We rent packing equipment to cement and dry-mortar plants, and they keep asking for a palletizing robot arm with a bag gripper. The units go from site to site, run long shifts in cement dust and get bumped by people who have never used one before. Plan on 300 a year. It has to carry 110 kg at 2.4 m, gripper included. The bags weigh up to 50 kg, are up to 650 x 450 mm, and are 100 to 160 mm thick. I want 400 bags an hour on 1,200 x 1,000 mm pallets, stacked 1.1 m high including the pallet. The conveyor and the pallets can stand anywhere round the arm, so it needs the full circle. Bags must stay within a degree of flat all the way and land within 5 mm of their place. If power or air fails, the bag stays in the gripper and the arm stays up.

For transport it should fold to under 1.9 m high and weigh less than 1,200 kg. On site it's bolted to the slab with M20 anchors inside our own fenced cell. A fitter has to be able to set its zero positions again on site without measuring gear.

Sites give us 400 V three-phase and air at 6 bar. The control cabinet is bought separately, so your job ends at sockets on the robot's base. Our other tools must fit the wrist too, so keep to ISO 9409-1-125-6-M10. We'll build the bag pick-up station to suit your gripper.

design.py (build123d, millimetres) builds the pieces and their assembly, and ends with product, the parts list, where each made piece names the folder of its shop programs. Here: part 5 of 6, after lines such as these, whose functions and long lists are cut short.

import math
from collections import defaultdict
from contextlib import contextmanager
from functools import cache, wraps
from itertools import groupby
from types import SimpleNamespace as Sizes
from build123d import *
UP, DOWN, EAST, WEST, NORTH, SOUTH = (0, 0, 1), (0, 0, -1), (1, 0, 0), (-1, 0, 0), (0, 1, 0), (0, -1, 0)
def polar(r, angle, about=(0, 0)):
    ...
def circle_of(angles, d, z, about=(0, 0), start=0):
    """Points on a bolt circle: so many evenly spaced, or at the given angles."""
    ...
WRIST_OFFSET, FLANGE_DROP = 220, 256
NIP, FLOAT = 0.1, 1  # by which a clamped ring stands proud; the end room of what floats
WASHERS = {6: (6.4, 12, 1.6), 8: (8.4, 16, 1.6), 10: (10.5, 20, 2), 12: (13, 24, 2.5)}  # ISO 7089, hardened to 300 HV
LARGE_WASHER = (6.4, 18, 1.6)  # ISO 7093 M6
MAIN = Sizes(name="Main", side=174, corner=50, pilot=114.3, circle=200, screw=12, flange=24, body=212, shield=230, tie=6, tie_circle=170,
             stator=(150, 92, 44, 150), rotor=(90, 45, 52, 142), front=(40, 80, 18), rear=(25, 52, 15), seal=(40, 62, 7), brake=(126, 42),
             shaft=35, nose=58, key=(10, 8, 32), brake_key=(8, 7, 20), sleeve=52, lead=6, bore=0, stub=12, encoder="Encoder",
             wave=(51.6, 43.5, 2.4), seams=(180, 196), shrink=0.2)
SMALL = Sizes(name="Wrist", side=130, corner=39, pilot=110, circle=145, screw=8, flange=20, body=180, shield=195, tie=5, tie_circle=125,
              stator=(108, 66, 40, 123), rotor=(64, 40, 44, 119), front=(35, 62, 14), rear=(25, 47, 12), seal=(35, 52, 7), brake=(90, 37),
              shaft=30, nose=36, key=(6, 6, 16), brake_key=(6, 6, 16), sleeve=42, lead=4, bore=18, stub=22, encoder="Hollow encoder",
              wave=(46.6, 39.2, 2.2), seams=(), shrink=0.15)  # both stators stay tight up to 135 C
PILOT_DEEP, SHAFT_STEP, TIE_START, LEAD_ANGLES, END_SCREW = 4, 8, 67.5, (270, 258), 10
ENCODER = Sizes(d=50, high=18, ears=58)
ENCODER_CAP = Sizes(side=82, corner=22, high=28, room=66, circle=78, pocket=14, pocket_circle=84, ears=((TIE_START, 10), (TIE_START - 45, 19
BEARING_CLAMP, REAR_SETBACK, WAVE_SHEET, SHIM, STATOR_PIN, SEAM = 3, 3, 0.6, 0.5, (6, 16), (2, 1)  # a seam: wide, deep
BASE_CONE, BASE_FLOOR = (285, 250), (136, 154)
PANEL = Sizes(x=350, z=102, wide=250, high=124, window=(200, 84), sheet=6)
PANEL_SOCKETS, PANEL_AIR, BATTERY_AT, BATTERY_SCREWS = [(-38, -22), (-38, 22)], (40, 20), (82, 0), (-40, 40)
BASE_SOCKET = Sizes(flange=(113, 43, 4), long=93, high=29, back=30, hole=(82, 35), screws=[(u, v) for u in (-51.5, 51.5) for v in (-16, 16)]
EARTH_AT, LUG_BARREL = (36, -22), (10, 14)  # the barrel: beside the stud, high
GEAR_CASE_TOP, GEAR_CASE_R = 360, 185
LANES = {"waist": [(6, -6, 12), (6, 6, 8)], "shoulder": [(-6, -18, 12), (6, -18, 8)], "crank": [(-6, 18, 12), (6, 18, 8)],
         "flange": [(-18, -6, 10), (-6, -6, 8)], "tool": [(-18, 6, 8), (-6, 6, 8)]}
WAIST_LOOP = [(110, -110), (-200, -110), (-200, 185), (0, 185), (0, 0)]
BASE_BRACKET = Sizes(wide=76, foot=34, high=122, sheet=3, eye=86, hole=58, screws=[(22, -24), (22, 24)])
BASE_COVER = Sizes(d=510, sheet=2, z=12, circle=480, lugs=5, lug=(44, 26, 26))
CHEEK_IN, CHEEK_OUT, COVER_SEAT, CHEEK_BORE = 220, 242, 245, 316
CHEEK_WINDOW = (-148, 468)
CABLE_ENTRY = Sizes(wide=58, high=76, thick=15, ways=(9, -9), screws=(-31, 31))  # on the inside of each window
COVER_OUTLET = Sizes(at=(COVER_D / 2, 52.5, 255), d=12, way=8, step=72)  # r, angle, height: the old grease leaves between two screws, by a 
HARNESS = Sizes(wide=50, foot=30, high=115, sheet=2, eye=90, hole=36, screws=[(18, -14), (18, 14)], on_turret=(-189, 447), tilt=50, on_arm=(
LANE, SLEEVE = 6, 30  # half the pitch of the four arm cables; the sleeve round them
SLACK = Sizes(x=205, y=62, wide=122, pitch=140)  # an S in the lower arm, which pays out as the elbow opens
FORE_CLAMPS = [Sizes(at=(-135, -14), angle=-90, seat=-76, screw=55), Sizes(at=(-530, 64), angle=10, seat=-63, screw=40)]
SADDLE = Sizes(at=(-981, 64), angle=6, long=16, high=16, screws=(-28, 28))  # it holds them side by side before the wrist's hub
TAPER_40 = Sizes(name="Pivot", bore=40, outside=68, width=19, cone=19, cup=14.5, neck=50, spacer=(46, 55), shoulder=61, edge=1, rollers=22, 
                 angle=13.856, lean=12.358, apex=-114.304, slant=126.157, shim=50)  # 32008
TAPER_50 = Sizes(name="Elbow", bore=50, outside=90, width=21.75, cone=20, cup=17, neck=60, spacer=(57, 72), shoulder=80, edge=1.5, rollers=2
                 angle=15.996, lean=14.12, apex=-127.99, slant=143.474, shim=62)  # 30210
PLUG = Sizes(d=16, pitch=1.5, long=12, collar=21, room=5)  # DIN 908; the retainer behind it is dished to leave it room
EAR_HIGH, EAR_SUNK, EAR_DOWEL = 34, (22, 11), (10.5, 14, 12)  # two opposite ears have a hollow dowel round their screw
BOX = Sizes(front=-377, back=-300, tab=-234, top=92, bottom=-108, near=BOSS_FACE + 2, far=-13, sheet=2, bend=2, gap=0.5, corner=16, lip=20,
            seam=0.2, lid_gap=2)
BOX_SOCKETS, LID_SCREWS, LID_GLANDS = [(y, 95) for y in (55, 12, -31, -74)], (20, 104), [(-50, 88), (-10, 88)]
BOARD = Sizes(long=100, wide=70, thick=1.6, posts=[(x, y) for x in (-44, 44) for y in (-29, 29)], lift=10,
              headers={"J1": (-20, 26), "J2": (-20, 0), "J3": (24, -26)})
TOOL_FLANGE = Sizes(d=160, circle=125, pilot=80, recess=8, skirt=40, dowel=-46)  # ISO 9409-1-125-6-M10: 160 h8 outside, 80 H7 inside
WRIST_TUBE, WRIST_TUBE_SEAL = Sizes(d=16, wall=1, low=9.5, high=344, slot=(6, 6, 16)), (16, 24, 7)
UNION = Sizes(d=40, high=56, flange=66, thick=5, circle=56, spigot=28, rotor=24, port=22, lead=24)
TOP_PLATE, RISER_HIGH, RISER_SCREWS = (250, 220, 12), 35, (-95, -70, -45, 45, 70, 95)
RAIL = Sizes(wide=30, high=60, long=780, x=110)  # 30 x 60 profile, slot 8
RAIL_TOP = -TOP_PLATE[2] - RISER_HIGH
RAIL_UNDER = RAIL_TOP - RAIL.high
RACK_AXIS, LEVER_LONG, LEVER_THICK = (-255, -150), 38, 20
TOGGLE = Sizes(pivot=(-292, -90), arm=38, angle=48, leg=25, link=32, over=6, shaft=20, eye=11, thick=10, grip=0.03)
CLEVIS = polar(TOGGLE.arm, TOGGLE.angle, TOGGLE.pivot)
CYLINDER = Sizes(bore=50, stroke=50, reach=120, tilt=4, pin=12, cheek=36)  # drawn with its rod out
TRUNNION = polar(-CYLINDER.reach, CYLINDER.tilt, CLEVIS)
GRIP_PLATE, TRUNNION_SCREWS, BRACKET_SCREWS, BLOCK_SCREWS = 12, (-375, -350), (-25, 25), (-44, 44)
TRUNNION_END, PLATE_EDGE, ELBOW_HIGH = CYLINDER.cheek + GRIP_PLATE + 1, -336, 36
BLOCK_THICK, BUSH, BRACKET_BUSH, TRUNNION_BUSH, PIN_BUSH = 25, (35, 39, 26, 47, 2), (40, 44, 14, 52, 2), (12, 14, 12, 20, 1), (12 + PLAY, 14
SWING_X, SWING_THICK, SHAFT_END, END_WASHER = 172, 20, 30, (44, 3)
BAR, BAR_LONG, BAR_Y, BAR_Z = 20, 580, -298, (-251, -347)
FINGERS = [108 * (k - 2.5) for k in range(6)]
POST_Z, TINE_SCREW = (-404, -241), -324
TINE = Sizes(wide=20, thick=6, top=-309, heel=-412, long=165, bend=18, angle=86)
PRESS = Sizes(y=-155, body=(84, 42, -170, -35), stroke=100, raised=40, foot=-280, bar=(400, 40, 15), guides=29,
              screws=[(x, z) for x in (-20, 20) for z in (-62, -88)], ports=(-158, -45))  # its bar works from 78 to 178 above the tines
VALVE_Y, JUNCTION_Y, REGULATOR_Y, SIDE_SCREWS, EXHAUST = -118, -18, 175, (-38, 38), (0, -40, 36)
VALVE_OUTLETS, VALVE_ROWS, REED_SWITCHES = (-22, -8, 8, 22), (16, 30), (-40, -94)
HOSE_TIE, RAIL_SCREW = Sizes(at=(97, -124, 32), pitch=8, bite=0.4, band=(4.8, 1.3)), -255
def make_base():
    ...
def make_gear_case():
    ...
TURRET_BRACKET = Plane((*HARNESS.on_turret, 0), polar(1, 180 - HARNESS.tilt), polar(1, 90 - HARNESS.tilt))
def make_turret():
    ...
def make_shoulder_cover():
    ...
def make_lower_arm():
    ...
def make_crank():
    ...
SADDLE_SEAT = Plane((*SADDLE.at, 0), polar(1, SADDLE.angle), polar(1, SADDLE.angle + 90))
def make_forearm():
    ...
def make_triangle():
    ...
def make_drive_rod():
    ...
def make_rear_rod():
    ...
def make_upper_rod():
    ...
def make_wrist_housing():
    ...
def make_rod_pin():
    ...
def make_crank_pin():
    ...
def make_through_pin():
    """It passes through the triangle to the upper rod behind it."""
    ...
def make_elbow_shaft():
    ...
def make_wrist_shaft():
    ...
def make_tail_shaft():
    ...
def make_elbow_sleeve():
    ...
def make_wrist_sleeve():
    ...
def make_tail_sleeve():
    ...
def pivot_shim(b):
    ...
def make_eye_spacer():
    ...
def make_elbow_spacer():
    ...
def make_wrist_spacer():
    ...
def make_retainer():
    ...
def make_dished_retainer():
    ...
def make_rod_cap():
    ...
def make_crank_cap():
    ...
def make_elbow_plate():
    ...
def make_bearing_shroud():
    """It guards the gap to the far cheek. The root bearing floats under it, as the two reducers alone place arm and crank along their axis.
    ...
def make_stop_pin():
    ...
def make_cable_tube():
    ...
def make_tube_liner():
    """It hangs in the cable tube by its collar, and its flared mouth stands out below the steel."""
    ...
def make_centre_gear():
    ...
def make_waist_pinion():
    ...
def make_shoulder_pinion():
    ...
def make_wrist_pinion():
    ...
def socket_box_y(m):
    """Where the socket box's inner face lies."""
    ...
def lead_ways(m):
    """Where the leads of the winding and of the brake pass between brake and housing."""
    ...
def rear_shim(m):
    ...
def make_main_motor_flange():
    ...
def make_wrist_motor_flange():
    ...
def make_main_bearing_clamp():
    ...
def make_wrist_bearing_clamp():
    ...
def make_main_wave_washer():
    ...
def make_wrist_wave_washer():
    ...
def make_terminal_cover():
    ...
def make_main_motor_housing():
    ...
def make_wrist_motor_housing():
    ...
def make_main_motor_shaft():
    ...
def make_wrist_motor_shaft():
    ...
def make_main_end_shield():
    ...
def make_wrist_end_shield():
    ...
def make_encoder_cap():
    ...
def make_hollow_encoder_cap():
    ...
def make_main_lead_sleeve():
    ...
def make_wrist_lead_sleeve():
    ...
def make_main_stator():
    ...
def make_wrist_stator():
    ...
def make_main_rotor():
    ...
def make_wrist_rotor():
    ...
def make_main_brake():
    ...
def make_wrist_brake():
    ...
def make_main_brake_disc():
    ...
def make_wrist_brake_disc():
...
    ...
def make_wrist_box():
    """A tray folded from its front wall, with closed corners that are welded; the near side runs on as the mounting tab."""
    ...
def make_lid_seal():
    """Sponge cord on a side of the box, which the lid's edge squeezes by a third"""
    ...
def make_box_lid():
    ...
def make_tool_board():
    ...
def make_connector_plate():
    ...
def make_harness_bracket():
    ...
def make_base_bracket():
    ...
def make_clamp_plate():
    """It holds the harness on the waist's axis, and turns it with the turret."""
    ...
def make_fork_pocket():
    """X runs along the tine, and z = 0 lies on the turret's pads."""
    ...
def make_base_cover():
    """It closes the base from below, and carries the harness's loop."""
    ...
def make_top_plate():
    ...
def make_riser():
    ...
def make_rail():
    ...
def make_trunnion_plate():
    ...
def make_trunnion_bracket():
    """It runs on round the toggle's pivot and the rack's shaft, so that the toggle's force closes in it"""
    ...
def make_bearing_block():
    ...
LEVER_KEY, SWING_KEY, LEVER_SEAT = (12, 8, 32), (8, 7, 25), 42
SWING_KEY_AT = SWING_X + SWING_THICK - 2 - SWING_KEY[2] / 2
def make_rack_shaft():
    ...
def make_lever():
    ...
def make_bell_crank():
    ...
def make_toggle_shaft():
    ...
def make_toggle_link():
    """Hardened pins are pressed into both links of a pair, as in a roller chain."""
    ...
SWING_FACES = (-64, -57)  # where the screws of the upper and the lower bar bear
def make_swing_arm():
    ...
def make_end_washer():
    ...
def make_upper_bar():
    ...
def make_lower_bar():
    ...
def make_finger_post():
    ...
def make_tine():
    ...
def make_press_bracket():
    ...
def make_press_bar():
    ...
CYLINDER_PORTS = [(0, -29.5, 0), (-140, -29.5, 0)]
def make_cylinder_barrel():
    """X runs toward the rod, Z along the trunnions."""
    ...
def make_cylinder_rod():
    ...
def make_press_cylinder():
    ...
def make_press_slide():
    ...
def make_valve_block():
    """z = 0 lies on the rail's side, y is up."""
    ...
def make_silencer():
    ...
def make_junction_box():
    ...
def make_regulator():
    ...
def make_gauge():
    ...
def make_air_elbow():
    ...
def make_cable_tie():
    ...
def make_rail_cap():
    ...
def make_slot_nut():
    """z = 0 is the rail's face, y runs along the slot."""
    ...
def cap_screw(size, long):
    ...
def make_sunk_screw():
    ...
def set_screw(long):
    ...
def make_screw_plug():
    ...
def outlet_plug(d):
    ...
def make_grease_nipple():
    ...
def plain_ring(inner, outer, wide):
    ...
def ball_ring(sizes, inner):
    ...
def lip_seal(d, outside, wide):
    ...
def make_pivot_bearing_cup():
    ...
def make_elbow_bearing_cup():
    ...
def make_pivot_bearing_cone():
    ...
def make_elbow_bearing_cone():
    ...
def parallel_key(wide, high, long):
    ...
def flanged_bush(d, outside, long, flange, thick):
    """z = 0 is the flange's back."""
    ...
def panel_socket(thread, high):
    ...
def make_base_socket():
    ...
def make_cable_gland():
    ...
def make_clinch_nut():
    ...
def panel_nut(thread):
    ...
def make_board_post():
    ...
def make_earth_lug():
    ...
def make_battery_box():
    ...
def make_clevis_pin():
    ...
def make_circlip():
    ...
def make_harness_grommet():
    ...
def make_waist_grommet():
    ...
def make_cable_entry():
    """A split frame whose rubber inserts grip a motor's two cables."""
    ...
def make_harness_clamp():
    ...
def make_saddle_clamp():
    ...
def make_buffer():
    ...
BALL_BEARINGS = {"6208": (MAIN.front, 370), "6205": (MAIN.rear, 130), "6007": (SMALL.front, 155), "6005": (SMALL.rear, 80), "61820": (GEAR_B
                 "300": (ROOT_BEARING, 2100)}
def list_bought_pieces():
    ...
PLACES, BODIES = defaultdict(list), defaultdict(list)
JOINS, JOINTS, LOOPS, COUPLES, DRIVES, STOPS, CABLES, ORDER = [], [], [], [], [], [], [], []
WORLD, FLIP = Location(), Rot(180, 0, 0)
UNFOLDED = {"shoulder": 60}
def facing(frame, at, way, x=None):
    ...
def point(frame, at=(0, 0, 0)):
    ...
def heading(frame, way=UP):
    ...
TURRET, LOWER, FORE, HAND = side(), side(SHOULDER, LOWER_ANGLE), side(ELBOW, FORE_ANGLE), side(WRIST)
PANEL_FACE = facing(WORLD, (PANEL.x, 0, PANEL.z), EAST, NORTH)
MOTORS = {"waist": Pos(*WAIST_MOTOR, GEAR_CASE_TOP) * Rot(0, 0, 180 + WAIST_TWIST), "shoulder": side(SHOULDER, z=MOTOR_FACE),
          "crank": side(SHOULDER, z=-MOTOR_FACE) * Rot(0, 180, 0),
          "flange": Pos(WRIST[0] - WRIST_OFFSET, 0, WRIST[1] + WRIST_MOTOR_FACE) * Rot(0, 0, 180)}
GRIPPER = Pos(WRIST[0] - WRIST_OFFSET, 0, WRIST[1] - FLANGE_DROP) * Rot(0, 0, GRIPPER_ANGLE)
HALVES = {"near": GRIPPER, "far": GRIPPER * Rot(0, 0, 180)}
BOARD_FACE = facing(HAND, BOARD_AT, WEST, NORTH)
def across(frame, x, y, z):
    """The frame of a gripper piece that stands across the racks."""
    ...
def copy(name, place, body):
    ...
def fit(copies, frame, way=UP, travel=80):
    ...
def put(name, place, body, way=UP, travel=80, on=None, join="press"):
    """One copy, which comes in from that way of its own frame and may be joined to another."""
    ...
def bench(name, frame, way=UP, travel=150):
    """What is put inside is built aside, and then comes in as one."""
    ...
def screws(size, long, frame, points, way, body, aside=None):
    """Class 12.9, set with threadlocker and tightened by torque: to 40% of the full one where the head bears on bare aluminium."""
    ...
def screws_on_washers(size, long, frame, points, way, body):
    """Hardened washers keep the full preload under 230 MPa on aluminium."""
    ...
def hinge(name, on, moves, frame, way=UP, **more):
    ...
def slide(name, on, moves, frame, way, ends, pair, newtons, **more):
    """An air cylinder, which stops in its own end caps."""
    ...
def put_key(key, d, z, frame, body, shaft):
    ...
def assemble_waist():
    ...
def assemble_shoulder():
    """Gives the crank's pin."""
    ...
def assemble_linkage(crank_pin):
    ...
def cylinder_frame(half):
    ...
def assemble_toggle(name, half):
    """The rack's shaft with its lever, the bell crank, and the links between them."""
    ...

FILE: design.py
def assemble_rack(name, half):
    """A finger rack on its shaft, the cylinder and toggle that swing it, and the press bar of that side."""
    rack, barrel, piston, foot = f"{name} rack", f"{name} barrel", f"{name} piston", f"{name} press"
    axis, pivot = across(half, 0, *RACK_AXIS), cylinder_frame(half)
    post_y, under = BAR_Y + BAR, RAIL_UNDER - GRIP_PLATE
    press = half * Pos(0, PRESS.y, 0)
    bracket = facing(press, (0, -PRESS.body[1] / 2, 0), SOUTH, EAST)
    with bench(foot, half, DOWN):
        pair = [copy("Press cylinder", press, "gripper"), copy("Press slide", press, foot)]
        fit(pair, press)
        put("Press bracket", bracket, "gripper")
        screws(6, 20, bracket, [(*at, GRIP_PLATE) for at in PRESS.screws], UP, "gripper")
        put("Press bar", press * Pos(0, 0, PRESS.foot), foot, DOWN)
        seats = [(x, 0, PRESS.foot - 8.6) for x in (-15, 15)]
        fit([copy("Large washer", press * Pos(*at), foot) for at in seats], press, DOWN, 20)
        screws(6, 16, press, seats, DOWN, foot)
    screws(6, 30, bracket, [(x, RAIL_UNDER - 22, GRIP_PLATE / 2) for x in (-RAIL.x, RAIL.x)], SOUTH, "gripper")
    slide(foot, "gripper", foot, press * Pos(0, 0, PRESS.body[2]), UP, [-PRESS.raised, PRESS.stroke - PRESS.raised], pair, 295)
    with bench(rack, half, DOWN, 200):
        shaft = assemble_toggle(name, half)
        with bench(f"{name} cylinder", pivot, WEST):
            pair = [copy("Cylinder barrel", pivot, barrel), copy("Cylinder rod", pivot, piston)]
            fit(pair, pivot)
        pin = put("Clevis pin", across(half, -0.1, *CLEVIS), piston, DOWN, 50)
        put("Circlip", across(half, 20.1, *CLEVIS), piston, UP, 10, pin, "snap")
        for end, way in ((1, UP), (-1, DOWN)):
            with bench(f"{name} trunnion {end}", axis, way, 170):
                housing = put("Trunnion bracket", across(half, end * (CYLINDER.cheek + GRIP_PLATE / 2) - GRIP_PLATE / 2, 0, 0), "gripper")
                for bush, at in (("Trunnion bush", TRUNNION), ("Trunnion bush", TOGGLE.pivot), ("Bracket bush", RACK_AXIS)):
                    put(bush, facing(half, (end * CYLINDER.cheek, *at), (-end, 0, 0)), "gripper", UP, 20, housing)
            tip = facing(pivot, (0, 0, end * TRUNNION_END), way)
            put("Large washer", tip, barrel, UP, 15)
            screws(6, 8, tip, [(0, 0, LARGE_WASHER[2])], UP, barrel)
        put("Trunnion plate", half * Pos(0, 0, under), "gripper", DOWN)
        screws(6, 25, half, [(end * (CYLINDER.cheek + GRIP_PLATE / 2), TRUNNION[0] + y, under) for end in (-1, 1) for y in BRACKET_SCREWS], DOWN, "gripper")
        for at in CYLINDER_PORTS:
            put("Air elbow", facing(pivot, at, SOUTH, UP if name == "near" else DOWN), barrel, UP, 40)
        for end, way in ((1, UP), (-1, DOWN)):
            with bench(f"{name} block {end}", axis, way):
                housing = put("Bearing block", axis * Pos(0, 0, end * RAIL.x) * Rot(0, 90 + 90 * end, 0) * Pos(0, 0, -BLOCK_THICK / 2), "gripper")
                put("Shaft bush", facing(axis, (0, 0, end * (RAIL.x - BLOCK_THICK / 2)), way) * FLIP, "gripper", UP, 30, housing)
            middle = end * (SWING_X + SWING_THICK / 2)
            put_key(SWING_KEY, SHAFT_END, end * SWING_KEY_AT, axis, rack, shaft)
            put("Swing arm", axis * Pos(0, 0, middle - SWING_THICK / 2), rack, way, on=shaft)
            washer = facing(axis, (0, 0, end * (SWING_X + SWING_THICK)), way)
            put("End washer", washer, rack)
            screws(8, 20, washer, [(0, 0, END_WASHER[1])], UP, rack)
        for bar, z, face, long in zip(("Upper bar", "Lower bar"), BAR_Z, SWING_FACES, (40, 30)):
            put(bar, half * Pos(0, BAR_Y, z), rack, NORTH)
            screws(8, long, half, [(end * (SWING_X + SWING_THICK / 2), RACK_AXIS[0] + face, z) for end in (-1, 1)], SOUTH, rack)
        fit([copy("Finger post", half * Pos(x, post_y, 0), rack) for x in FINGERS], half, NORTH)
        screws(6, 35, half, [(x, BAR_Y, BAR_Z[0]) for x in FINGERS], SOUTH, rack)
        fit([copy("Tine", across(half, x, post_y + BAR, 0), rack) for x in FINGERS], half, NORTH)
        screws(5, 25, half, [(x, post_y, TINE_SCREW) for x in FINGERS], SOUTH, rack)
        screws(6, 40, half, [(x, post_y + BAR + TINE.thick, BAR_Z[1]) for x in FINGERS], NORTH, rack)
    for ys, aside in (([RACK_AXIS[0] + BLOCK_SCREWS[0]], (0, -300, 0)), ([RACK_AXIS[0] + BLOCK_SCREWS[1], *TRUNNION_SCREWS], None)):
        screws(6, 20, half, [(x, y, under) for x in (-RAIL.x, RAIL.x) for y in ys], DOWN, "gripper", aside)
    hinge(rack, "gripper", rack, axis)  # it swings 40 degrees, as far as its cylinder takes it
    hinge(f"{name} trunnion", "gripper", barrel, pivot)
    # Bag and press bar ask 60 N m at rest, and 185 N m in the fastest swing at full reach. That is 4.9 kN in the links,
    # which draws the piston onto its end cap with 490 N; at rest, 300 N at the rod take the knee back over centre.
    slide(f"{name} fingers", barrel, piston, pivot, WEST, [0, CYLINDER.stroke], pair, 990, after=UNFOLDED)
    LOOPS.append({"between": [piston, f"{name} bell crank"], "at": point(half, (0, *CLEVIS)), "axis": heading(axis)})


SIDE_Z = RAIL_TOP - 37
VALVES, JUNCTION, REGULATOR = (across(GRIPPER, RAIL.x + RAIL.wide / 2, y, SIDE_Z) for y in (VALVE_Y, JUNCTION_Y, REGULATOR_Y))


def assemble_gripper():
    below = [*TRUNNION_SCREWS, *[RACK_AXIS[0] + y for y in BLOCK_SCREWS], PRESS.y - (PRESS.body[1] + GRIP_PLATE) / 2]
    spare = across(GRIPPER, RAIL.x + RAIL.wide / 2, RAIL_SCREW, SIDE_Z - 8)  # a spare fixing in the rail's side
    with bench("gripper", GRIPPER, DOWN, 60):
        put("Top plate", GRIPPER, "gripper")
        for k, x in enumerate((-RAIL.x, RAIL.x)):
            put("Riser", GRIPPER * Pos(x, 0, RAIL_TOP), "gripper", DOWN)
            frame = facing(GRIPPER, (x, 0, RAIL_TOP - RAIL.high / 2), SOUTH, EAST)
            with bench(f"rail {k + 1}", GRIPPER, DOWN):
                rail = put("Rail", frame, "gripper")
                nuts = [GRIPPER * Pos(x, y, RAIL_TOP) for y in RISER_SCREWS] + [GRIPPER * Pos(x, end * y, RAIL_UNDER) * FLIP for y in below for end in (-1, 1)]
                nuts += [unit * Pos(y, -8, 0) * Rot(0, 0, 90) for unit in (VALVES, JUNCTION, REGULATOR) for y in SIDE_SCREWS if x > 0]
                nuts += [spare * Rot(0, 0, 90)] * (x > 0)
                fit([copy("Slot nut", place, "gripper") for place in nuts], frame, UP, RAIL.long + 20)
                for end in (frame, frame * FLIP):
                    put("Rail cap", end * Pos(0, 0, RAIL.long / 2), "gripper", UP, 20, rail)  # its pegs have crush ribs
            screws_on_washers(6, 55, GRIPPER, [(x, y, 0) for y in RISER_SCREWS], UP, "gripper")
        for name, unit in (("Valve block", VALVES), ("Junction box", JUNCTION), ("Regulator", REGULATOR)):
            put(name, unit, "gripper")
            screws(6, 16, unit, [(y, -8, 8) for y in SIDE_SCREWS], UP, "gripper")
        put("Silencer", VALVES * Pos(*EXHAUST), "gripper")
        put("Gauge", REGULATOR * Pos(10, 0, 38), "gripper")
        screws_on_washers(6, 8, spare, [(0, 0, 0)], UP, "gripper")
        for name, half in HALVES.items():
            assemble_rack(name, half)
    screws_on_washers(10, 30, GRIPPER, circle_of(6, TOOL_FLANGE.circle, -TOP_PLATE[2], start=30), DOWN, "gripper")
    ORDER.append({"put": [copy("Cable tie", across(GRIPPER, *HOSE_TIE.at), "gripper")], "in_place": "tied"})


def from_the_base(joints, body="base"):
    """The joints in the order of their tree."""
    return [found for joint in joints if joint["on"] == body for found in [joint, *from_the_base(joints, joint["moves"])]]


# ======== Cables and hoses ========
SHEATH, ARM_SHEATH, LEAD, EARTH, HOSE = "black rubber", "#c8321a plastic", "light grey plastic", "#9bc22c plastic", "clear"
CONTACTS = {"waist": (-30, 0), "shoulder": (-12, -28), "crank": (6, -14), "flange": (24, 28), "tool": (None, 14)}  # along the power and the signal socket
FAN = [(110, 30), (45, 40)]  # how far the power and the signal lines run straight, behind the connector plate and before the base's clamp
SPAN = [None]


def on(body, frame, *corners):
    return [(body, Vector(point(frame, at))) for at in corners]


def bends(run, widest):
    """From corner to corner, each taken in as wide a bend as its legs leave room for."""
    bodies, corners = zip(*run)
    legs = [b - a for a, b in zip(corners, corners[1:])]
    ways = [leg.normalized() for leg in legs]
    turns = [0, *[math.tan(math.radians(a.get_angle(b)) / 2) + 0.001 for a, b in zip(ways, ways[1:])], 0]
    stations = [(bodies[0], corners[0], ways[0])]
    for k in range(1, len(legs)):
        back = turns[k] * min(widest, legs[k - 1].length / (turns[k - 1] + turns[k]), legs[k].length / (turns[k] + turns[k + 1]))
        stations += [(bodies[k], corners[k] - ways[k - 1] * back, ways[k - 1]), (bodies[k], corners[k] + ways[k] * back, ways[k])]
    stations.append((bodies[-1], corners[-1], ways[-1]))
    inner = [now for before, now in zip(stations, stations[1:-1]) if min((now[1] - before[1]).length, (now[1] - corners[-1]).length) > 1]
    return [stations[0], *inner, stations[-1]]


def cable(d, finish, *runs):
    """Runs of corners; it hangs free where SPAN stands between two of them."""
    parts = [list(part) for held, part in groupby([corner for run in runs for corner in run], bool) if held]
    stations = [station for part in parts for station in bends(part, 20 * (SLEEVE if finish == ARM_SHEATH else d))]
    CABLES.append({"d": d, "finish": finish, "through": [[body, [round(v, 2) for v in at], [round(v, 4) for v in way]] for body, at, way in stations]})


def beside(path, by):
    """The corners of a flat path, moved to its left."""
    points = [Vector(p) for p in path]
    lefts = [Vector(UP).cross(b - a).normalized() for a, b in zip(points, points[1:])]
    return [tuple(p + (m + n) * (by / (1 + m.dot(n))))[:2] for p, m, n in zip(points, lefts[:1] + lefts, lefts + lefts[-1:])]


def from_panel(name, k):
    """A power (0) or signal (1) line: from the back of its fitting in the connector plate through the base's clamp,
    then free round the loop and up the tube, to the clamp on the gear case"""
    (x, y, _), contact = LANES[name][k], CONTACTS[name][k]
    u, v, back = (*PANEL_AIR, 14) if contact is None else (PANEL_SOCKETS[k][0] + contact, PANEL_SOCKETS[k][1], BASE_SOCKET.back)
    (clamp, *loop), eye, floor = beside(WAIST_LOOP, x), BASE_FLOOR[0] - BASE_BRACKET.eye + y, BASE_COVER.z + 25 + y
    return (on("base", PANEL_FACE, (u, v, PANEL.sheet - back), (u, v, -FAN[k][0]))
            + on("base", WORLD, *[(clamp[0] + along, clamp[1], eye) for along in (FAN[k][1], 4, -30)], *[(*at, floor) for at in loop[:-1]], (x, y, floor),
                 (x, y, BASE_FLOOR[0]))
            + on("turret", WORLD, *[(x, y, GEAR_CASE_TOP + z) for z in (-4, 6)]))


def to_plug(axis, body, k, lead):
    """The last leg, into the power (0) or signal (1) plug of a motor."""
    m = SMALL if axis == "flange" else MAIN
    plug = facing(MOTORS[axis] * Pos(0, socket_box_y(m), m.shield), SOCKET_MOUTHS[k], SOUTH, EAST)
    return on(body, plug, *[(0, -52 - out, 26) if axis in ("waist", "flange") else (0, 0, 54 + out) for out in (lead, 0)])


def over_the_shoulder(z, lift):
    """From one bracket's grommet to the other's, past the shoulder's axis."""
    x, y = HARNESS.on_arm
    return (on("turret", TURRET * TURRET_BRACKET.location, *[(along, z, HARNESS.eye - lift) for along in (4, 110)]) + SPAN
            + on("lower arm", LOWER, *[(x - back, y + lift, z) for back in (50, 4)]))


def over_the_elbow(z, lift):
    """From the lower arm's grommet through its S of slack, in front of the elbow's hub, and through the forearm's two clamps with half a twist."""
    (x, y), s, (entry, middle) = HARNESS.on_arm, SLACK, FORE_CLAMPS
    slack = [(s.x + s.pitch * k, s.wide * out) for k, outs in enumerate(((0, 1), (1, -1), (-1, 0))) for out in outs]
    heights = [y, y, *[(y + s.y) / 2] * 2, *[s.y] * 4]
    plan = beside([(x + HARNESS.sheet + 4, 0), *slack, (slack[-1][0] + s.pitch / 2, 0)], z)
    rising = beside([polar(45, entry.angle, entry.at), polar(-10, entry.angle, entry.at), (entry.at[0], 88), (-235, 95)], lift)
    return (on("lower arm", LOWER, *[(along, high + lift, out) for (along, out), high in zip(plan, heights)]) + SPAN
            + on("forearm", FORE, *[(*at, z) for at in rising], (-315, 100 + z, lift), (-400, 105 + lift, -z))
            + on("forearm", FORE * Pos(*middle.at) * Rot(0, 0, middle.angle), *[(along, lift, -z) for along in (50, 10, -245)]))


def up_the_arm(name, k):
    """From the base over shoulder and elbow, then out of the forearm and through the saddle clamp, from where it hangs over the wrist's hub."""
    (x, y, _), lift = LANES[name][k], LANE * (-1) ** k
    z, flat = -y, lift - 2 * y
    return (from_panel(name, k) + on("turret", WORLD, (x, y, 392 - lift / 2)) + on("turret", TURRET * TURRET_BRACKET.location, (-60, z, HARNESS.eye - lift))
            + over_the_shoulder(z, lift) + over_the_elbow(z, lift)
            + on("forearm", FORE, (-865, 18, -flat)) + on("forearm", FORE * SADDLE_SEAT.location, *[(x, flat, SADDLE.high / 2) for x in (50, 8, -35)]) + SPAN
            + on("wrist", HAND, (-92, -15, -flat)))


def down_the_tube(y, below):
    """From the rotary union's rotor down a lane of the wrist tube"""
    return on("gripper", GRIPPER, (0, y, WRIST_TUBE.high + FLOAT), (0, y, -TOP_PLATE[2]), (0, y, below))


def wire_motor(m, frame, body):
    """Winding, brake and encoder leads to the socket box."""
    winding, holding = lead_ways(m)
    cable(m.lead, SHEATH, on(body, frame, (*winding, m.stator[3] + 8 * (m is MAIN)), (*winding, m.shield)))
    cable(2, SHEATH, on(body, frame, (*polar(m.brake[0] / 2, LEAD_ANGLES[1]), m.body - 26), (*holding, m.body - 18), (*holding, m.shield)))
    cable(8, SHEATH, on(body, frame, *[(0, y, m.shield + ENCODER.high / 2) for y in (-ENCODER.d / 2, socket_box_y(m))]))


def lay_arm_cables():
    power, signal = PANEL_SOCKETS
    for axis, frame in MOTORS.items():
        wire_motor(*((SMALL, frame, "wrist") if axis == "flange" else (MAIN, frame, "turret")))
    for d, finish, start, z, (u, v) in ((4, SHEATH, BATTERY_AT, PANEL.sheet, signal),
                                        (3, EARTH, (EARTH_AT[0] + LUG_BARREL[0], EARTH_AT[1]), -LUG_BARREL[1], power)):
        cable(d, finish, on("base", PANEL_FACE, (*start, z), (*start, -45), (u + 35, v - 13, -45), (u + 35, v - 13, PANEL.sheet - BASE_SOCKET.back)))
    for k, (above, lead) in enumerate((((14, -6, 430), 40), ((6, 6, 440), 40))):
        cable(LANES["waist"][k][2], SHEATH, from_panel("waist", k), on("turret", WORLD, (*LANES["waist"][k][:2], 385), above), to_plug("waist", "turret", k, lead))
    for axis, end in (("shoulder", 1), ("crank", -1)):
        for k, ((x, y, d), way, under) in enumerate(zip(LANES[axis], CABLE_ENTRY.ways, (418, 434))):
            window = CHEEK_WINDOW[0] - end * way
            cable(d, SHEATH, from_panel(axis, k), on("turret", WORLD, (x, y, under), (window, -21 * end, under)),
                  on("turret", TURRET, (window, CHEEK_WINDOW[1], 150 * end), (window, CHEEK_WINDOW[1], CHEEK_IN * end), (window, CHEEK_WINDOW[1], 290 * end),
                     (window - 78, 525, 390 * end)), to_plug(axis, "turret", k, 48))
    for run in (over_the_shoulder, over_the_elbow):  # a braided sleeve keeps the four arm cables together and off the castings
        cable(SLEEVE, ARM_SHEATH, run(0, 0))
    for k, lift in enumerate((LANE, -LANE)):
        cable(LANES["flange"][k][2], ARM_SHEATH, up_the_arm("flange", k),
              on("wrist", HAND, (-100, lift - 76, -50 - lift), (-150, lift - 76, -100)), to_plug("flange", "wrist", k, 77 - lift))
    # tool signals to the board; from there they go to the rotary union, as the air does, and from its rotor to the gripper
    inlet, outlet = LID_GLANDS
    header = lambda name, lead, along=0: on("wrist", BOARD_FACE, *[(BOARD.headers[name][0] + along, BOARD.headers[name][1],
                                                                    BOARD.thick + out) for out in (lead, 0)])
    cable(8, ARM_SHEATH, up_the_arm("tool", 1),
          on("wrist", HAND, (-100, -80, 60), (-160, -90, inlet[1]), *[(BOX.back + x, *inlet) for x in (70, 26, -10, -44)]), header("J1", 30))
    union = MOTORS["flange"] * Pos(0, 0, SMALL.shield + ENCODER_CAP.high)
    cable(5, SHEATH, header("J2", 20)[::-1], on("wrist", HAND, *[(BOX.back + x, *outlet) for x in (-34, -8, 26, 50)]),
          on("wrist", union, (0, outlet[1], UNION.lead), UNION_LEAD))
    cable(5, SHEATH, down_the_tube(-4.25, RAIL_UNDER - 11), on("gripper", JUNCTION, (0, RAIL_UNDER - 11 - SIDE_Z, 0)))
    cable(5, SHEATH, on("gripper", JUNCTION, (-31, -36, 10)), on("gripper", VALVES, (28.5, -36, 10)))
    cable(8, ARM_SHEATH, up_the_arm("tool", 0), on("wrist", HAND, (-92, -90, 6), (-145, -90, 0)),
          on("wrist", union, (145 - WRIST_OFFSET, 0, UNION.port), UNION_PORT))
    cable(8, HOSE, down_the_tube(2.75, -50), on("gripper", GRIPPER, (55, 110, -26), (70, 270, -18), (150, REGULATOR_Y + 115, -25),
                                                (148, REGULATOR_Y + 85, SIDE_Z), (148, REGULATOR_Y + 31, SIDE_Z)))
    for k, (y, z) in enumerate(BOX_SOCKETS):
        cable(3, LEAD, on("wrist", HAND, (BOX.front + 14, y, z), (BOX.front + 27, y, z)), header("J3", 34, 7.5 - 5 * k))


def lay_gripper_hoses():
    def arch(k, layer):
        """From an outlet of the valves, over the rail and down inside it."""
        x, y, z = RAIL.x + RAIL.wide / 2 + VALVE_ROWS[layer], VALVE_Y + VALVE_OUTLETS[k], 23 + 14 * layer
        down = ((70 if k < 2 else 36) - 14 * layer, -146 + 10 * k)
        tied = Vector(HOSE_TIE.at) + Vector(0, k - 1.5, layer - 0.5) * HOSE_TIE.pitch
        return on("gripper", GRIPPER, (x, y, SIDE_Z + 42), (x, y, z), tuple(tied), (*down, z)), down

    def hose(k, layer, drop, *runs):
        start, down = arch(k, layer)
        cable(8, HOSE, start, on("gripper", GRIPPER, (*down, drop)), *runs)

    face, barrels = -PRESS.y - PRESS.body[1] / 2 - 14, {name: cylinder_frame(half) for name, half in HALVES.items()}
    elbow = lambda name, end, k, lead: on(f"{name} barrel", barrels[name] * Pos(*CYLINDER_PORTS[k]), *[(0, -ELBOW_HIGH, -end * (33 + out)) for out in (lead, 0)])
    port = lambda end, k, lead: on("gripper", GRIPPER, *[(0, end * (face - out), PRESS.ports[k]) for out in (lead, 0)])
    # the first valve's outer row of outlets opens the fingers, and its inner row shuts them
    for k, (name, end, drop) in enumerate((("near", -1, -150), ("far", 1, -140))):
        along = lambda x: [(x, 150, -148)] * k + [(x, 255 * end, -184)]
        hose(k, 1, drop, on("gripper", GRIPPER, *along(56), (70, 325 * end, -182)), elbow(name, end, 0, 45))
        hose(k, 0, drop, on("gripper", GRIPPER, *along(72), (125, 400 * end, -174)), elbow(name, end, 1, 90))
    # the second valve's outer row lowers the press bars, and its inner row lifts them
    hose(2, 1, -130, on("gripper", GRIPPER, (21, -85, -130), (14, 50, -130)), port(1, 1, 55))
    hose(2, 0, -174, on("gripper", GRIPPER, (36, 30, -174)), port(1, 0, 40))
    hose(3, 1, -100, on("gripper", GRIPPER, (14, -60, -100)), port(-1, 1, 60))
    hose(3, 0, -90, on("gripper", GRIPPER, (40, -25, -90), (40, -25, -158)), port(-1, 0, 30))
    # regulated air and the pressure switch's lead to the valves
    for d, finish, y in ((8, HOSE, 18), (4, LEAD, 6)):
        cable(d, finish, on("gripper", REGULATOR, (-31, y, 28)), on("gripper", VALVES, (28.5, y, 28)))
    # reed switches
    for name, end in (("near", -1), ("far", 1)):
        for k, at in enumerate(REED_SWITCHES):
            x = 137 + 4 * k
            cable(3, LEAD, on(f"{name} barrel", barrels[name], (at, 37, 0), (at, 51, 0), (-15, 41, -end * (56 + 4 * k))),
                  on("gripper", GRIPPER, (84 + 4 * k, end * 330, -80), (84 + 4 * k, end * 250, -40), (x, end * 215, -38), (x, VALVE_Y + end * 62, -40),
                     (x, VALVE_Y + end * 50, SIDE_Z + 8), (x, VALVE_Y + end * 28.5, SIDE_Z + 8)))


if __name__ == "__main__":
    list_bought_pieces()

    assemble_waist()
    assemble_linkage(assemble_shoulder())
    assemble_gripper()
    lay_arm_cables()
    lay_gripper_hoses()
    assembly = Compound(children=[
        *[place * make_base() for place in PLACES["Base"]],  # Base
        *[place * make_cable_tube() for place in PLACES["Cable tube"]],  # Cable tube
        *[place * ball_ring(BALL_BEARINGS["61820"][0], inner=False) for place in PLACES["Bearing 61820 outer ring"]],  # Bearing 61820 outer ring
        *[place * ball_ring(BALL_BEARINGS["61820"][0], inner=True) for place in PLACES["Bearing 61820 inner ring"]],  # Bearing 61820 inner ring
        *[place * make_waist_reducer_case() for place in PLACES["Waist reducer case"]],  # Waist reducer case
        *[place * make_waist_reducer_carrier() for place in PLACES["Waist reducer carrier"]],  # Waist reducer carrier
        *[place * make_waist_reducer_bearing() for place in PLACES["Waist reducer bearing"]],  # Waist reducer bearing
        *[place * make_waist_eccentric_shaft() for place in PLACES["Waist eccentric shaft"]],  # Waist eccentric shaft
        *[place * make_waist_cycloid_disc() for place in PLACES["Waist cycloid disc"]],  # Waist cycloid disc
        *[place * o_ring("Waist") for place in PLACES["Waist O-ring"]],  # Waist O-ring
        *[place * make_centre_gear() for place in PLACES["Centre gear"]],  # Centre gear
        *[place * make_carrier_o_ring() for place in PLACES["Carrier O-ring"]],  # Carrier O-ring
        *[place * make_gear_case() for place in PLACES["Gear case"]],  # Gear case
        *[place * lip_seal(80, 100, 10) for place in PLACES["Seal 80x100x10"]],  # Seal 80x100x10
        *[place * plain_ring(0, 12, 40) for place in PLACES["Dowel 12x40"]],  # Dowel 12x40
        *[place * make_grease_nipple() for place in PLACES["Grease nipple"]],  # Grease nipple
        *[place * make_turret() for place in PLACES["Turret"]],  # Turret
        *[place * make_fork_pocket() for place in PLACES["Fork pocket"]],  # Fork pocket
        *[place * make_buffer() for place in PLACES["Buffer"]],  # Buffer
        *[place * make_harness_bracket() for place in PLACES["Harness bracket"]],  # Harness bracket
        *[place * make_harness_grommet() for place in PLACES["Harness grommet"]],  # Harness grommet
        *[place * make_base_bracket() for place in PLACES["Base bracket"]],  # Base bracket
        *[place * make_clamp_plate() for place in PLACES["Clamp plate"]],  # Clamp plate
        *[place * make_waist_grommet() for place in PLACES["Waist grommet"]],  # Waist grommet
        *[place * make_tube_liner() for place in PLACES["Tube liner"]],  # Tube liner
        *[place * make_base_cover() for place in PLACES["Base cover"]],  # Base cover
        *[place * make_cable_entry() for place in PLACES["Cable entry"]],  # Cable entry
        *[place * o_ring("Main motor") for place in PLACES["Main motor O-ring"]],  # Main motor O-ring
        *[place * make_main_motor_flange() for place in PLACES["Main motor flange"]],  # Main motor flange
        *[place * lip_seal(40, 62, 7) for place in PLACES["Seal 40x62x7"]],  # Seal 40x62x7
        *[place * ball_ring(BALL_BEARINGS["6208"][0], inner=False) for place in PLACES["Bearing 6208 outer ring"]],  # Bearing 6208 outer ring
        *[place * ball_ring(BALL_BEARINGS["6208"][0], inner=True) for place in PLACES["Bearing 6208 inner ring"]],  # Bearing 6208 inner ring
        *[place * make_main_bearing_clamp() for place in PLACES["Main bearing clamp"]],  # Main bearing clamp
        *[place * make_main_motor_shaft() for place in PLACES["Main motor shaft"]],  # Main motor shaft
        *[place * make_main_rotor() for place in PLACES["Main rotor"]],  # Main rotor
        *[place * parallel_key(8, 7, 20) for place in PLACES["Key 8x7x20"]],  # Key 8x7x20
        *[place * make_main_motor_housing() for place in PLACES["Main motor housing"]],  # Main motor housing
        *[place * make_main_stator() for place in PLACES["Main stator"]],  # Main stator
        *[place * plain_ring(0, *STATOR_PIN) for place in PLACES["Dowel 6x16"]],  # Dowel 6x16
        *[place * make_main_end_shield() for place in PLACES["Main end shield"]],  # Main end shield
        *[place * rear_shim(MAIN) for place in PLACES["Main shim"]],  # Main shim
        *[place * make_main_wave_washer() for place in PLACES["Main wave washer"]],  # Main wave washer
        *[place * ball_ring(BALL_BEARINGS["6205"][0], inner=False) for place in PLACES["Bearing 6205 outer ring"]],  # Bearing 6205 outer ring
        *[place * ball_ring(BALL_BEARINGS["6205"][0], inner=True) for place in PLACES["Bearing 6205 inner ring"]],  # Bearing 6205 inner ring
        *[place * make_main_brake() for place in PLACES["Main brake"]],  # Main brake
        *[place * make_main_brake_disc() for place in PLACES["Main brake disc"]],  # Main brake disc
        *[place * make_encoder_disc() for place in PLACES["Encoder disc"]],  # Encoder disc
        *[place * make_encoder() for place in PLACES["Encoder"]],  # Encoder
        *[place * make_encoder_cap() for place in PLACES["Encoder cap"]],  # Encoder cap
        *[place * o_ring("Cap") for place in PLACES["Cap O-ring"]],  # Cap O-ring
        *[place * make_main_lead_sleeve() for place in PLACES["Main lead sleeve"]],  # Main lead sleeve
        *[place * make_socket_box() for place in PLACES["Socket box"]],  # Socket box
        *[place * o_ring("Cover") for place in PLACES["Cover O-ring"]],  # Cover O-ring
        *[place * make_terminal_cover() for place in PLACES["Terminal cover"]],  # Terminal cover
        *[place * parallel_key(10, 8, 32) for place in PLACES["Key 10x8x32"]],  # Key 10x8x32
        *[place * make_waist_pinion() for place in PLACES["Waist pinion"]],  # Waist pinion
        *[place * make_retainer() for place in PLACES["Retainer"]],  # Retainer
        *[place * make_sunk_screw() for place in PLACES["Sunk screw"]],  # Sunk screw
        *[place * make_angled_plug() for place in PLACES["Angled plug"]],  # Angled plug
        *[place * make_angled_plug() for place in PLACES["Angled signal plug"]],  # Angled signal plug
        *[place * make_connector_plate() for place in PLACES["Connector plate"]],  # Connector plate
        *[place * make_base_socket() for place in PLACES["Base socket"]],  # Base socket
        *[place * panel_socket(16, 16) for place in PLACES["Air bulkhead"]],  # Air bulkhead
        *[place * panel_nut(16) for place in PLACES["Panel nut M16"]],  # Panel nut M16
        *[place * make_earth_lug() for place in PLACES["Earth lug"]],  # Earth lug
        *[place * make_battery_box() for place in PLACES["Battery box"]],  # Battery box
        *[place * make_crank() for place in PLACES["Crank"]],  # Crank
        *[place * make_crank_pin() for place in PLACES["Crank pin"]],  # Crank pin
        *[place * make_rod_pin() for place in PLACES["Rod pin"]],  # Rod pin
        *[place * make_lower_arm() for place in PLACES["Lower arm"]],  # Lower arm
        *[place * ball_ring(BALL_BEARINGS["300"][0], inner=False) for place in PLACES["Bearing 300 outer ring"]],  # Bearing 300 outer ring
        *[place * ball_ring(BALL_BEARINGS["300"][0], inner=True) for place in PLACES["Bearing 300 inner ring"]],  # Bearing 300 inner ring
        *[place * make_bearing_shroud() for place in PLACES["Bearing shroud"]],  # Bearing shroud
        *[place * make_stop_pin() for place in PLACES["Stop pin"]],  # Stop pin
        *[place * make_shoulder_reducer_case() for place in PLACES["Shoulder reducer case"]],  # Shoulder reducer case
        *[place * make_shoulder_reducer_carrier() for place in PLACES["Shoulder reducer carrier"]],  # Shoulder reducer carrier
        *[place * make_shoulder_reducer_bearing() for place in PLACES["Shoulder reducer bearing"]],  # Shoulder reducer bearing
        *[place * make_shoulder_eccentric_shaft() for place in PLACES["Shoulder eccentric shaft"]],  # Shoulder eccentric shaft
        *[place * make_shoulder_cycloid_disc() for place in PLACES["Shoulder cycloid disc"]],  # Shoulder cycloid disc
        *[place * o_ring("Shoulder") for place in PLACES["Shoulder O-ring"]],  # Shoulder O-ring
        *[place * make_shoulder_cover() for place in PLACES["Shoulder cover"]],  # Shoulder cover
        *[place * make_shoulder_pinion() for place in PLACES["Shoulder pinion"]],  # Shoulder pinion
        *[place * make_straight_plug() for place in PLACES["Straight plug"]],  # Straight plug
        *[place * make_straight_plug() for place in PLACES["Straight signal plug"]],  # Straight signal plug
        *[place * make_drive_rod() for place in PLACES["Drive rod"]],  # Drive rod
        *[place * make_pivot_bearing_cup() for place in PLACES["Pivot bearing cup"]],  # Pivot bearing cup
        *[place * make_pivot_bearing_cone() for place in PLACES["Pivot bearing cone"]],  # Pivot bearing cone
        *[place * make_eye_spacer() for place in PLACES["Eye spacer"]],  # Eye spacer
        *[place * lip_seal(50, 68, 8) for place in PLACES["Seal 50x68x8"]],  # Seal 50x68x8
        *[place * make_crank_cap() for place in PLACES["Crank cap"]],  # Crank cap
        *[place * make_forearm() for place in PLACES["Forearm"]],  # Forearm
        *[place * make_harness_clamp() for place in PLACES["Harness clamp"]],  # Harness clamp
        *[place * make_saddle_clamp() for place in PLACES["Saddle clamp"]],  # Saddle clamp
        *[place * make_elbow_bearing_cup() for place in PLACES["Elbow bearing cup"]],  # Elbow bearing cup
        *[place * make_elbow_bearing_cone() for place in PLACES["Elbow bearing cone"]],  # Elbow bearing cone
        *[place * lip_seal(60, 90, 8) for place in PLACES["Seal 60x90x8"]],  # Seal 60x90x8
        *[place * make_elbow_spacer() for place in PLACES["Elbow spacer"]],  # Elbow spacer
        *[place * plain_ring(*pivot_shim(TAPER_40)) for place in PLACES["Pivot bearing shim"]],  # Pivot bearing shim
        *[place * plain_ring(*pivot_shim(TAPER_50)) for place in PLACES["Elbow bearing shim"]],  # Elbow bearing shim
        *[place * make_wrist_spacer() for place in PLACES["Wrist spacer"]],  # Wrist spacer
        *[place * make_elbow_shaft() for place in PLACES["Elbow shaft"]],  # Elbow shaft
        *[place * make_elbow_sleeve() for place in PLACES["Elbow sleeve"]],  # Elbow sleeve
        *[place * make_tail_shaft() for place in PLACES["Tail shaft"]],  # Tail shaft
        *[place * make_tail_sleeve() for place in PLACES["Tail sleeve"]],  # Tail sleeve
        *[place * make_wrist_housing() for place in PLACES["Wrist housing"]],  # Wrist housing
        *[place * make_wrist_reducer_case() for place in PLACES["Wrist reducer case"]],  # Wrist reducer case
        *[place * make_wrist_reducer_carrier() for place in PLACES["Wrist reducer carrier"]],  # Wrist reducer carrier
        *[place * make_wrist_reducer_bearing() for place in PLACES["Wrist reducer bearing"]],  # Wrist reducer bearing
        *[place * make_wrist_eccentric_shaft() for place in PLACES["Wrist eccentric shaft"]],  # Wrist eccentric shaft
        *[place * make_wrist_cycloid_disc() for place in PLACES["Wrist cycloid disc"]],  # Wrist cycloid disc
        *[place * o_ring("Wrist") for place in PLACES["Wrist O-ring"]],  # Wrist O-ring
        *[place * make_wrist_plate() for place in PLACES["Wrist plate"]],  # Wrist plate
        *[place * plain_ring(*EAR_DOWEL) for place in PLACES["Hollow dowel"]],  # Hollow dowel
        *[place * plain_ring(*WASHERS[6]) for place in PLACES["Washer M6"]],  # Washer M6
        *[place * plain_ring(*WASHERS[8]) for place in PLACES["Washer M8"]],  # Washer M8
        *[place * plain_ring(*WASHERS[10]) for place in PLACES["Washer M10"]],  # Washer M10
        *[place * plain_ring(*WASHERS[12]) for place in PLACES["Washer M12"]],  # Washer M12
        *[place * make_tool_flange() for place in PLACES["Tool flange"]],  # Tool flange
        *[place * o_ring("Tube") for place in PLACES["Tube O-ring"]],  # Tube O-ring
        *[place * plain_ring(0, 10, 24) for place in PLACES["Dowel 10x24"]],  # Dowel 10x24
        *[place * make_dowel_8x20() for place in PLACES["Dowel 8x20"]],  # Dowel 8x20
        *[place * set_screw(10) for place in PLACES["Set screw"]],  # Set screw
        *[place * make_wrist_tube() for place in PLACES["Wrist tube"]],  # Wrist tube
        *[place * o_ring("Wrist motor") for place in PLACES["Wrist motor O-ring"]],  # Wrist motor O-ring
        *[place * make_wrist_motor_flange() for place in PLACES["Wrist motor flange"]],  # Wrist motor flange
        *[place * lip_seal(35, 52, 7) for place in PLACES["Seal 35x52x7"]],  # Seal 35x52x7
        *[place * ball_ring(BALL_BEARINGS["6007"][0], inner=False) for place in PLACES["Bearing 6007 outer ring"]],  # Bearing 6007 outer ring
        *[place * ball_ring(BALL_BEARINGS["6007"][0], inner=True) for place in PLACES["Bearing 6007 inner ring"]],  # Bearing 6007 inner ring
        *[place * make_wrist_bearing_clamp() for place in PLACES["Wrist bearing clamp"]],  # Wrist bearing clamp
        *[place * make_wrist_motor_shaft() for place in PLACES["Wrist motor shaft"]],  # Wrist motor shaft
        *[place * make_wrist_rotor() for place in PLACES["Wrist rotor"]],  # Wrist rotor
        *[place * parallel_key(6, 6, 16) for place in PLACES["Key 6x6x16"]],  # Key 6x6x16
        *[place * make_wrist_motor_housing() for place in PLACES["Wrist motor housing"]],  # Wrist motor housing
        *[place * make_wrist_stator() for place in PLACES["Wrist stator"]],  # Wrist stator
        *[place * make_wrist_end_shield() for place in PLACES["Wrist end shield"]],  # Wrist end shield
        *[place * rear_shim(SMALL) for place in PLACES["Wrist shim"]],  # Wrist shim
        *[place * make_wrist_wave_washer() for place in PLACES["Wrist wave washer"]],  # Wrist wave washer
        *[place * ball_ring(BALL_BEARINGS["6005"][0], inner=False) for place in PLACES["Bearing 6005 outer ring"]],  # Bearing 6005 outer ring
        *[place * ball_ring(BALL_BEARINGS["6005"][0], inner=True) for place in PLACES["Bearing 6005 inner ring"]],  # Bearing 6005 inner ring
        *[place * make_wrist_brake() for place in PLACES["Wrist brake"]],  # Wrist brake
        *[place * make_wrist_brake_disc() for place in PLACES["Wrist brake disc"]],  # Wrist brake disc
        *[place * make_hollow_encoder_disc() for place in PLACES["Hollow encoder disc"]],  # Hollow encoder disc
        *[place * make_hollow_encoder() for place in PLACES["Hollow encoder"]],  # Hollow encoder
        *[place * make_hollow_encoder_cap() for place in PLACES["Hollow encoder cap"]],  # Hollow encoder cap
        *[place * make_wrist_lead_sleeve() for place in PLACES["Wrist lead sleeve"]],  # Wrist lead sleeve
        *[place * lip_seal(16, 24, 7) for place in PLACES["Seal 16x24x7"]],  # Seal 16x24x7
        *[place * make_wrist_pinion() for place in PLACES["Wrist pinion"]],  # Wrist pinion
        *[place * set_screw(6) for place in PLACES["Short set screw"]],  # Short set screw
        *[place * make_union_case() for place in PLACES["Union case"]],  # Union case
        *[place * make_union_rotor() for place in PLACES["Union rotor"]],  # Union rotor
        *[place * make_wrist_box() for place in PLACES["Wrist box"]],  # Wrist box
        *[place * make_lid_seal() for place in PLACES["Lid seal"]],  # Lid seal
        *[place * panel_socket(16, 10) for place in PLACES["Tool socket"]],  # Tool socket
        *[place * make_box_lid() for place in PLACES["Box lid"]],  # Box lid
        *[place * make_clinch_nut() for place in PLACES["Clinch nut"]],  # Clinch nut
        *[place * make_cable_gland() for place in PLACES["Cable gland"]],  # Cable gland
        *[place * make_board_post() for place in PLACES["Board post"]],  # Board post
        *[place * make_tool_board() for place in PLACES["Tool board"]],  # Tool board
        *[place * make_wrist_shaft() for place in PLACES["Wrist shaft"]],  # Wrist shaft
        *[place * make_wrist_sleeve() for place in PLACES["Wrist sleeve"]],  # Wrist sleeve
        *[place * make_upper_rod() for place in PLACES["Upper rod"]],  # Upper rod
        *[place * make_rod_cap() for place in PLACES["Rod cap"]],  # Rod cap
        *[place * make_triangle() for place in PLACES["Triangle"]],  # Triangle
        *[place * make_dished_retainer() for place in PLACES["Dished retainer"]],  # Dished retainer
        *[place * make_elbow_plate() for place in PLACES["Elbow plate"]],  # Elbow plate
        *[place * make_screw_plug() for place in PLACES["Screw plug"]],  # Screw plug
        *[place * outlet_plug(PLUG.d) for place in PLACES["Outlet plug"]],  # Outlet plug
        *[place * outlet_plug(COVER_OUTLET.d) for place in PLACES["Cover outlet plug"]],  # Cover outlet plug
        *[place * make_through_pin() for place in PLACES["Through pin"]],  # Through pin
        *[place * make_rear_rod() for place in PLACES["Rear rod"]],  # Rear rod
        *[place * make_top_plate() for place in PLACES["Top plate"]],  # Top plate
        *[place * make_riser() for place in PLACES["Riser"]],  # Riser
        *[place * make_rail() for place in PLACES["Rail"]],  # Rail
        *[place * make_slot_nut() for place in PLACES["Slot nut"]],  # Slot nut
        *[place * make_rail_cap() for place in PLACES["Rail cap"]],  # Rail cap
        *[place * make_valve_block() for place in PLACES["Valve block"]],  # Valve block
        *[place * make_silencer() for place in PLACES["Silencer"]],  # Silencer
        *[place * make_junction_box() for place in PLACES["Junction box"]],  # Junction box
        *[place * make_regulator() for place in PLACES["Regulator"]],  # Regulator
        *[place * make_gauge() for place in PLACES["Gauge"]],  # Gauge
        *[place * make_press_cylinder() for place in PLACES["Press cylinder"]],  # Press cylinder
        *[place * make_press_slide() for place in PLACES["Press slide"]],  # Press slide
        *[place * make_press_bracket() for place in PLACES["Press bracket"]],  # Press bracket
        *[place * make_press_bar() for place in PLACES["Press bar"]],  # Press bar
        *[place * plain_ring(*LARGE_WASHER) for place in PLACES["Large washer"]],  # Large washer
        *[place * make_rack_shaft() for place in PLACES["Rack shaft"]],  # Rack shaft
        *[place * parallel_key(*LEVER_KEY) for place in PLACES["Key 12x8x32"]],  # Key 12x8x32
        *[place * parallel_key(*SWING_KEY) for place in PLACES["Key 8x7x25"]],  # Key 8x7x25
        *[place * make_lever() for place in PLACES["Lever"]],  # Lever
        *[place * make_bearing_block() for place in PLACES["Bearing block"]],  # Bearing block
        *[place * flanged_bush(*BUSH) for place in PLACES["Shaft bush"]],  # Shaft bush
        *[place * make_swing_arm() for place in PLACES["Swing arm"]],  # Swing arm
        *[place * make_end_washer() for place in PLACES["End washer"]],  # End washer
        *[place * make_upper_bar() for place in PLACES["Upper bar"]],  # Upper bar
        *[place * make_lower_bar() for place in PLACES["Lower bar"]],  # Lower bar
        *[place * make_finger_post() for place in PLACES["Finger post"]],  # Finger post
        *[place * make_tine() for place in PLACES["Tine"]],  # Tine
        *[place * make_cylinder_barrel() for place in PLACES["Cylinder barrel"]],  # Cylinder barrel
        *[place * make_cylinder_rod() for place in PLACES["Cylinder rod"]],  # Cylinder rod
        *[place * make_trunnion_bracket() for place in PLACES["Trunnion bracket"]],  # Trunnion bracket
        *[place * flanged_bush(*TRUNNION_BUSH) for place in PLACES["Trunnion bush"]],  # Trunnion bush
        *[place * flanged_bush(*BRACKET_BUSH) for place in PLACES["Bracket bush"]],  # Bracket bush
        *[place * plain_ring(*PIN_BUSH) for place in PLACES["Pin bush"]],  # Pin bush
        *[place * make_bell_crank() for place in PLACES["Bell crank"]],  # Bell crank
        *[place * make_toggle_shaft() for place in PLACES["Toggle shaft"]],  # Toggle shaft
        *[place * make_toggle_link() for place in PLACES["Toggle link"]],  # Toggle link
        *[place * plain_ring(0, CYLINDER.pin, LEVER_THICK + 2 * TOGGLE.thick) for place in PLACES["Toggle pin"]],  # Toggle pin
        *[place * make_cable_tie() for place in PLACES["Cable tie"]],  # Cable tie
        *[place * make_trunnion_plate() for place in PLACES["Trunnion plate"]],  # Trunnion plate
        *[place * make_air_elbow() for place in PLACES["Air elbow"]],  # Air elbow
        *[place * make_clevis_pin() for place in PLACES["Clevis pin"]],  # Clevis pin
        *[place * make_circlip() for place in PLACES["Circlip"]],  # Circlip
        *[place * cap_screw(3, 4) for place in PLACES["Screw M3x4"]],  # Screw M3x4
        *[place * cap_screw(3, 6) for place in PLACES["Screw M3x6"]],  # Screw M3x6
        *[place * cap_screw(3, 8) for place in PLACES["Screw M3x8"]],  # Screw M3x8
        *[place * cap_screw(3, 16) for place in PLACES["Screw M3x16"]],  # Screw M3x16
        *[place * cap_screw(3, 25) for place in PLACES["Screw M3x25"]],  # Screw M3x25
        *[place * cap_screw(4, 8) for place in PLACES["Screw M4x8"]],  # Screw M4x8
        *[place * cap_screw(4, 10) for place in PLACES["Screw M4x10"]],  # Screw M4x10
        *[place * cap_screw(4, 12) for place in PLACES["Screw M4x12"]],  # Screw M4x12
        *[place * cap_screw(4, 25) for place in PLACES["Screw M4x25"]],  # Screw M4x25
        *[place * cap_screw(4, 30) for place in PLACES["Screw M4x30"]],  # Screw M4x30
        *[place * cap_screw(5, 20) for place in PLACES["Screw M5x20"]],  # Screw M5x20
        *[place * cap_screw(5, 25) for place in PLACES["Screw M5x25"]],  # Screw M5x25
        *[place * cap_screw(5, 40) for place in PLACES["Screw M5x40"]],  # Screw M5x40
        *[place * cap_screw(5, 45) for place in PLACES["Screw M5x45"]],  # Screw M5x45
        *[place * cap_screw(5, 50) for place in PLACES["Screw M5x50"]],  # Screw M5x50
        *[place * cap_screw(6, 8) for place in PLACES["Screw M6x8"]],  # Screw M6x8
        *[place * cap_screw(6, 10) for place in PLACES["Screw M6x10"]],  # Screw M6x10
        *[place * cap_screw(6, 16) for place in PLACES["Screw M6x16"]],  # Screw M6x16
        *[place * cap_screw(6, 20) for place in PLACES["Screw M6x20"]],  # Screw M6x20
        *[place * cap_screw(6, 25) for place in PLACES["Screw M6x25"]],  # Screw M6x25
        *[place * cap_screw(6, 30) for place in PLACES["Screw M6x30"]],  # Screw M6x30
        *[place * cap_screw(6, 35) for place in PLACES["Screw M6x35"]],  # Screw M6x35
        *[place * cap_screw(6, 40) for place in PLACES["Screw M6x40"]],  # Screw M6x40
        *[place * cap_screw(6, 55) for place in PLACES["Screw M6x55"]],  # Screw M6x55
        *[place * cap_screw(8, 16) for place in PLACES["Screw M8x16"]],  # Screw M8x16
        *[place * cap_screw(8, 20) for place in PLACES["Screw M8x20"]],  # Screw M8x20
        *[place * cap_screw(8, 25) for place in PLACES["Screw M8x25"]],  # Screw M8x25
        *[place * cap_screw(8, 30) for place in PLACES["Screw M8x30"]],  # Screw M8x30
        *[place * cap_screw(8, 40) for place in PLACES["Screw M8x40"]],  # Screw M8x40
        *[place * cap_screw(10, 25) for place in PLACES["Screw M10x25"]],  # Screw M10x25
        *[place * cap_screw(10, 30) for place in PLACES["Screw M10x30"]],  # Screw M10x30
        *[place * cap_screw(10, 50) for place in PLACES["Screw M10x50"]],  # Screw M10x50
        *[place * cap_screw(10, 120) for place in PLACES["Screw M10x120"]],  # Screw M10x120
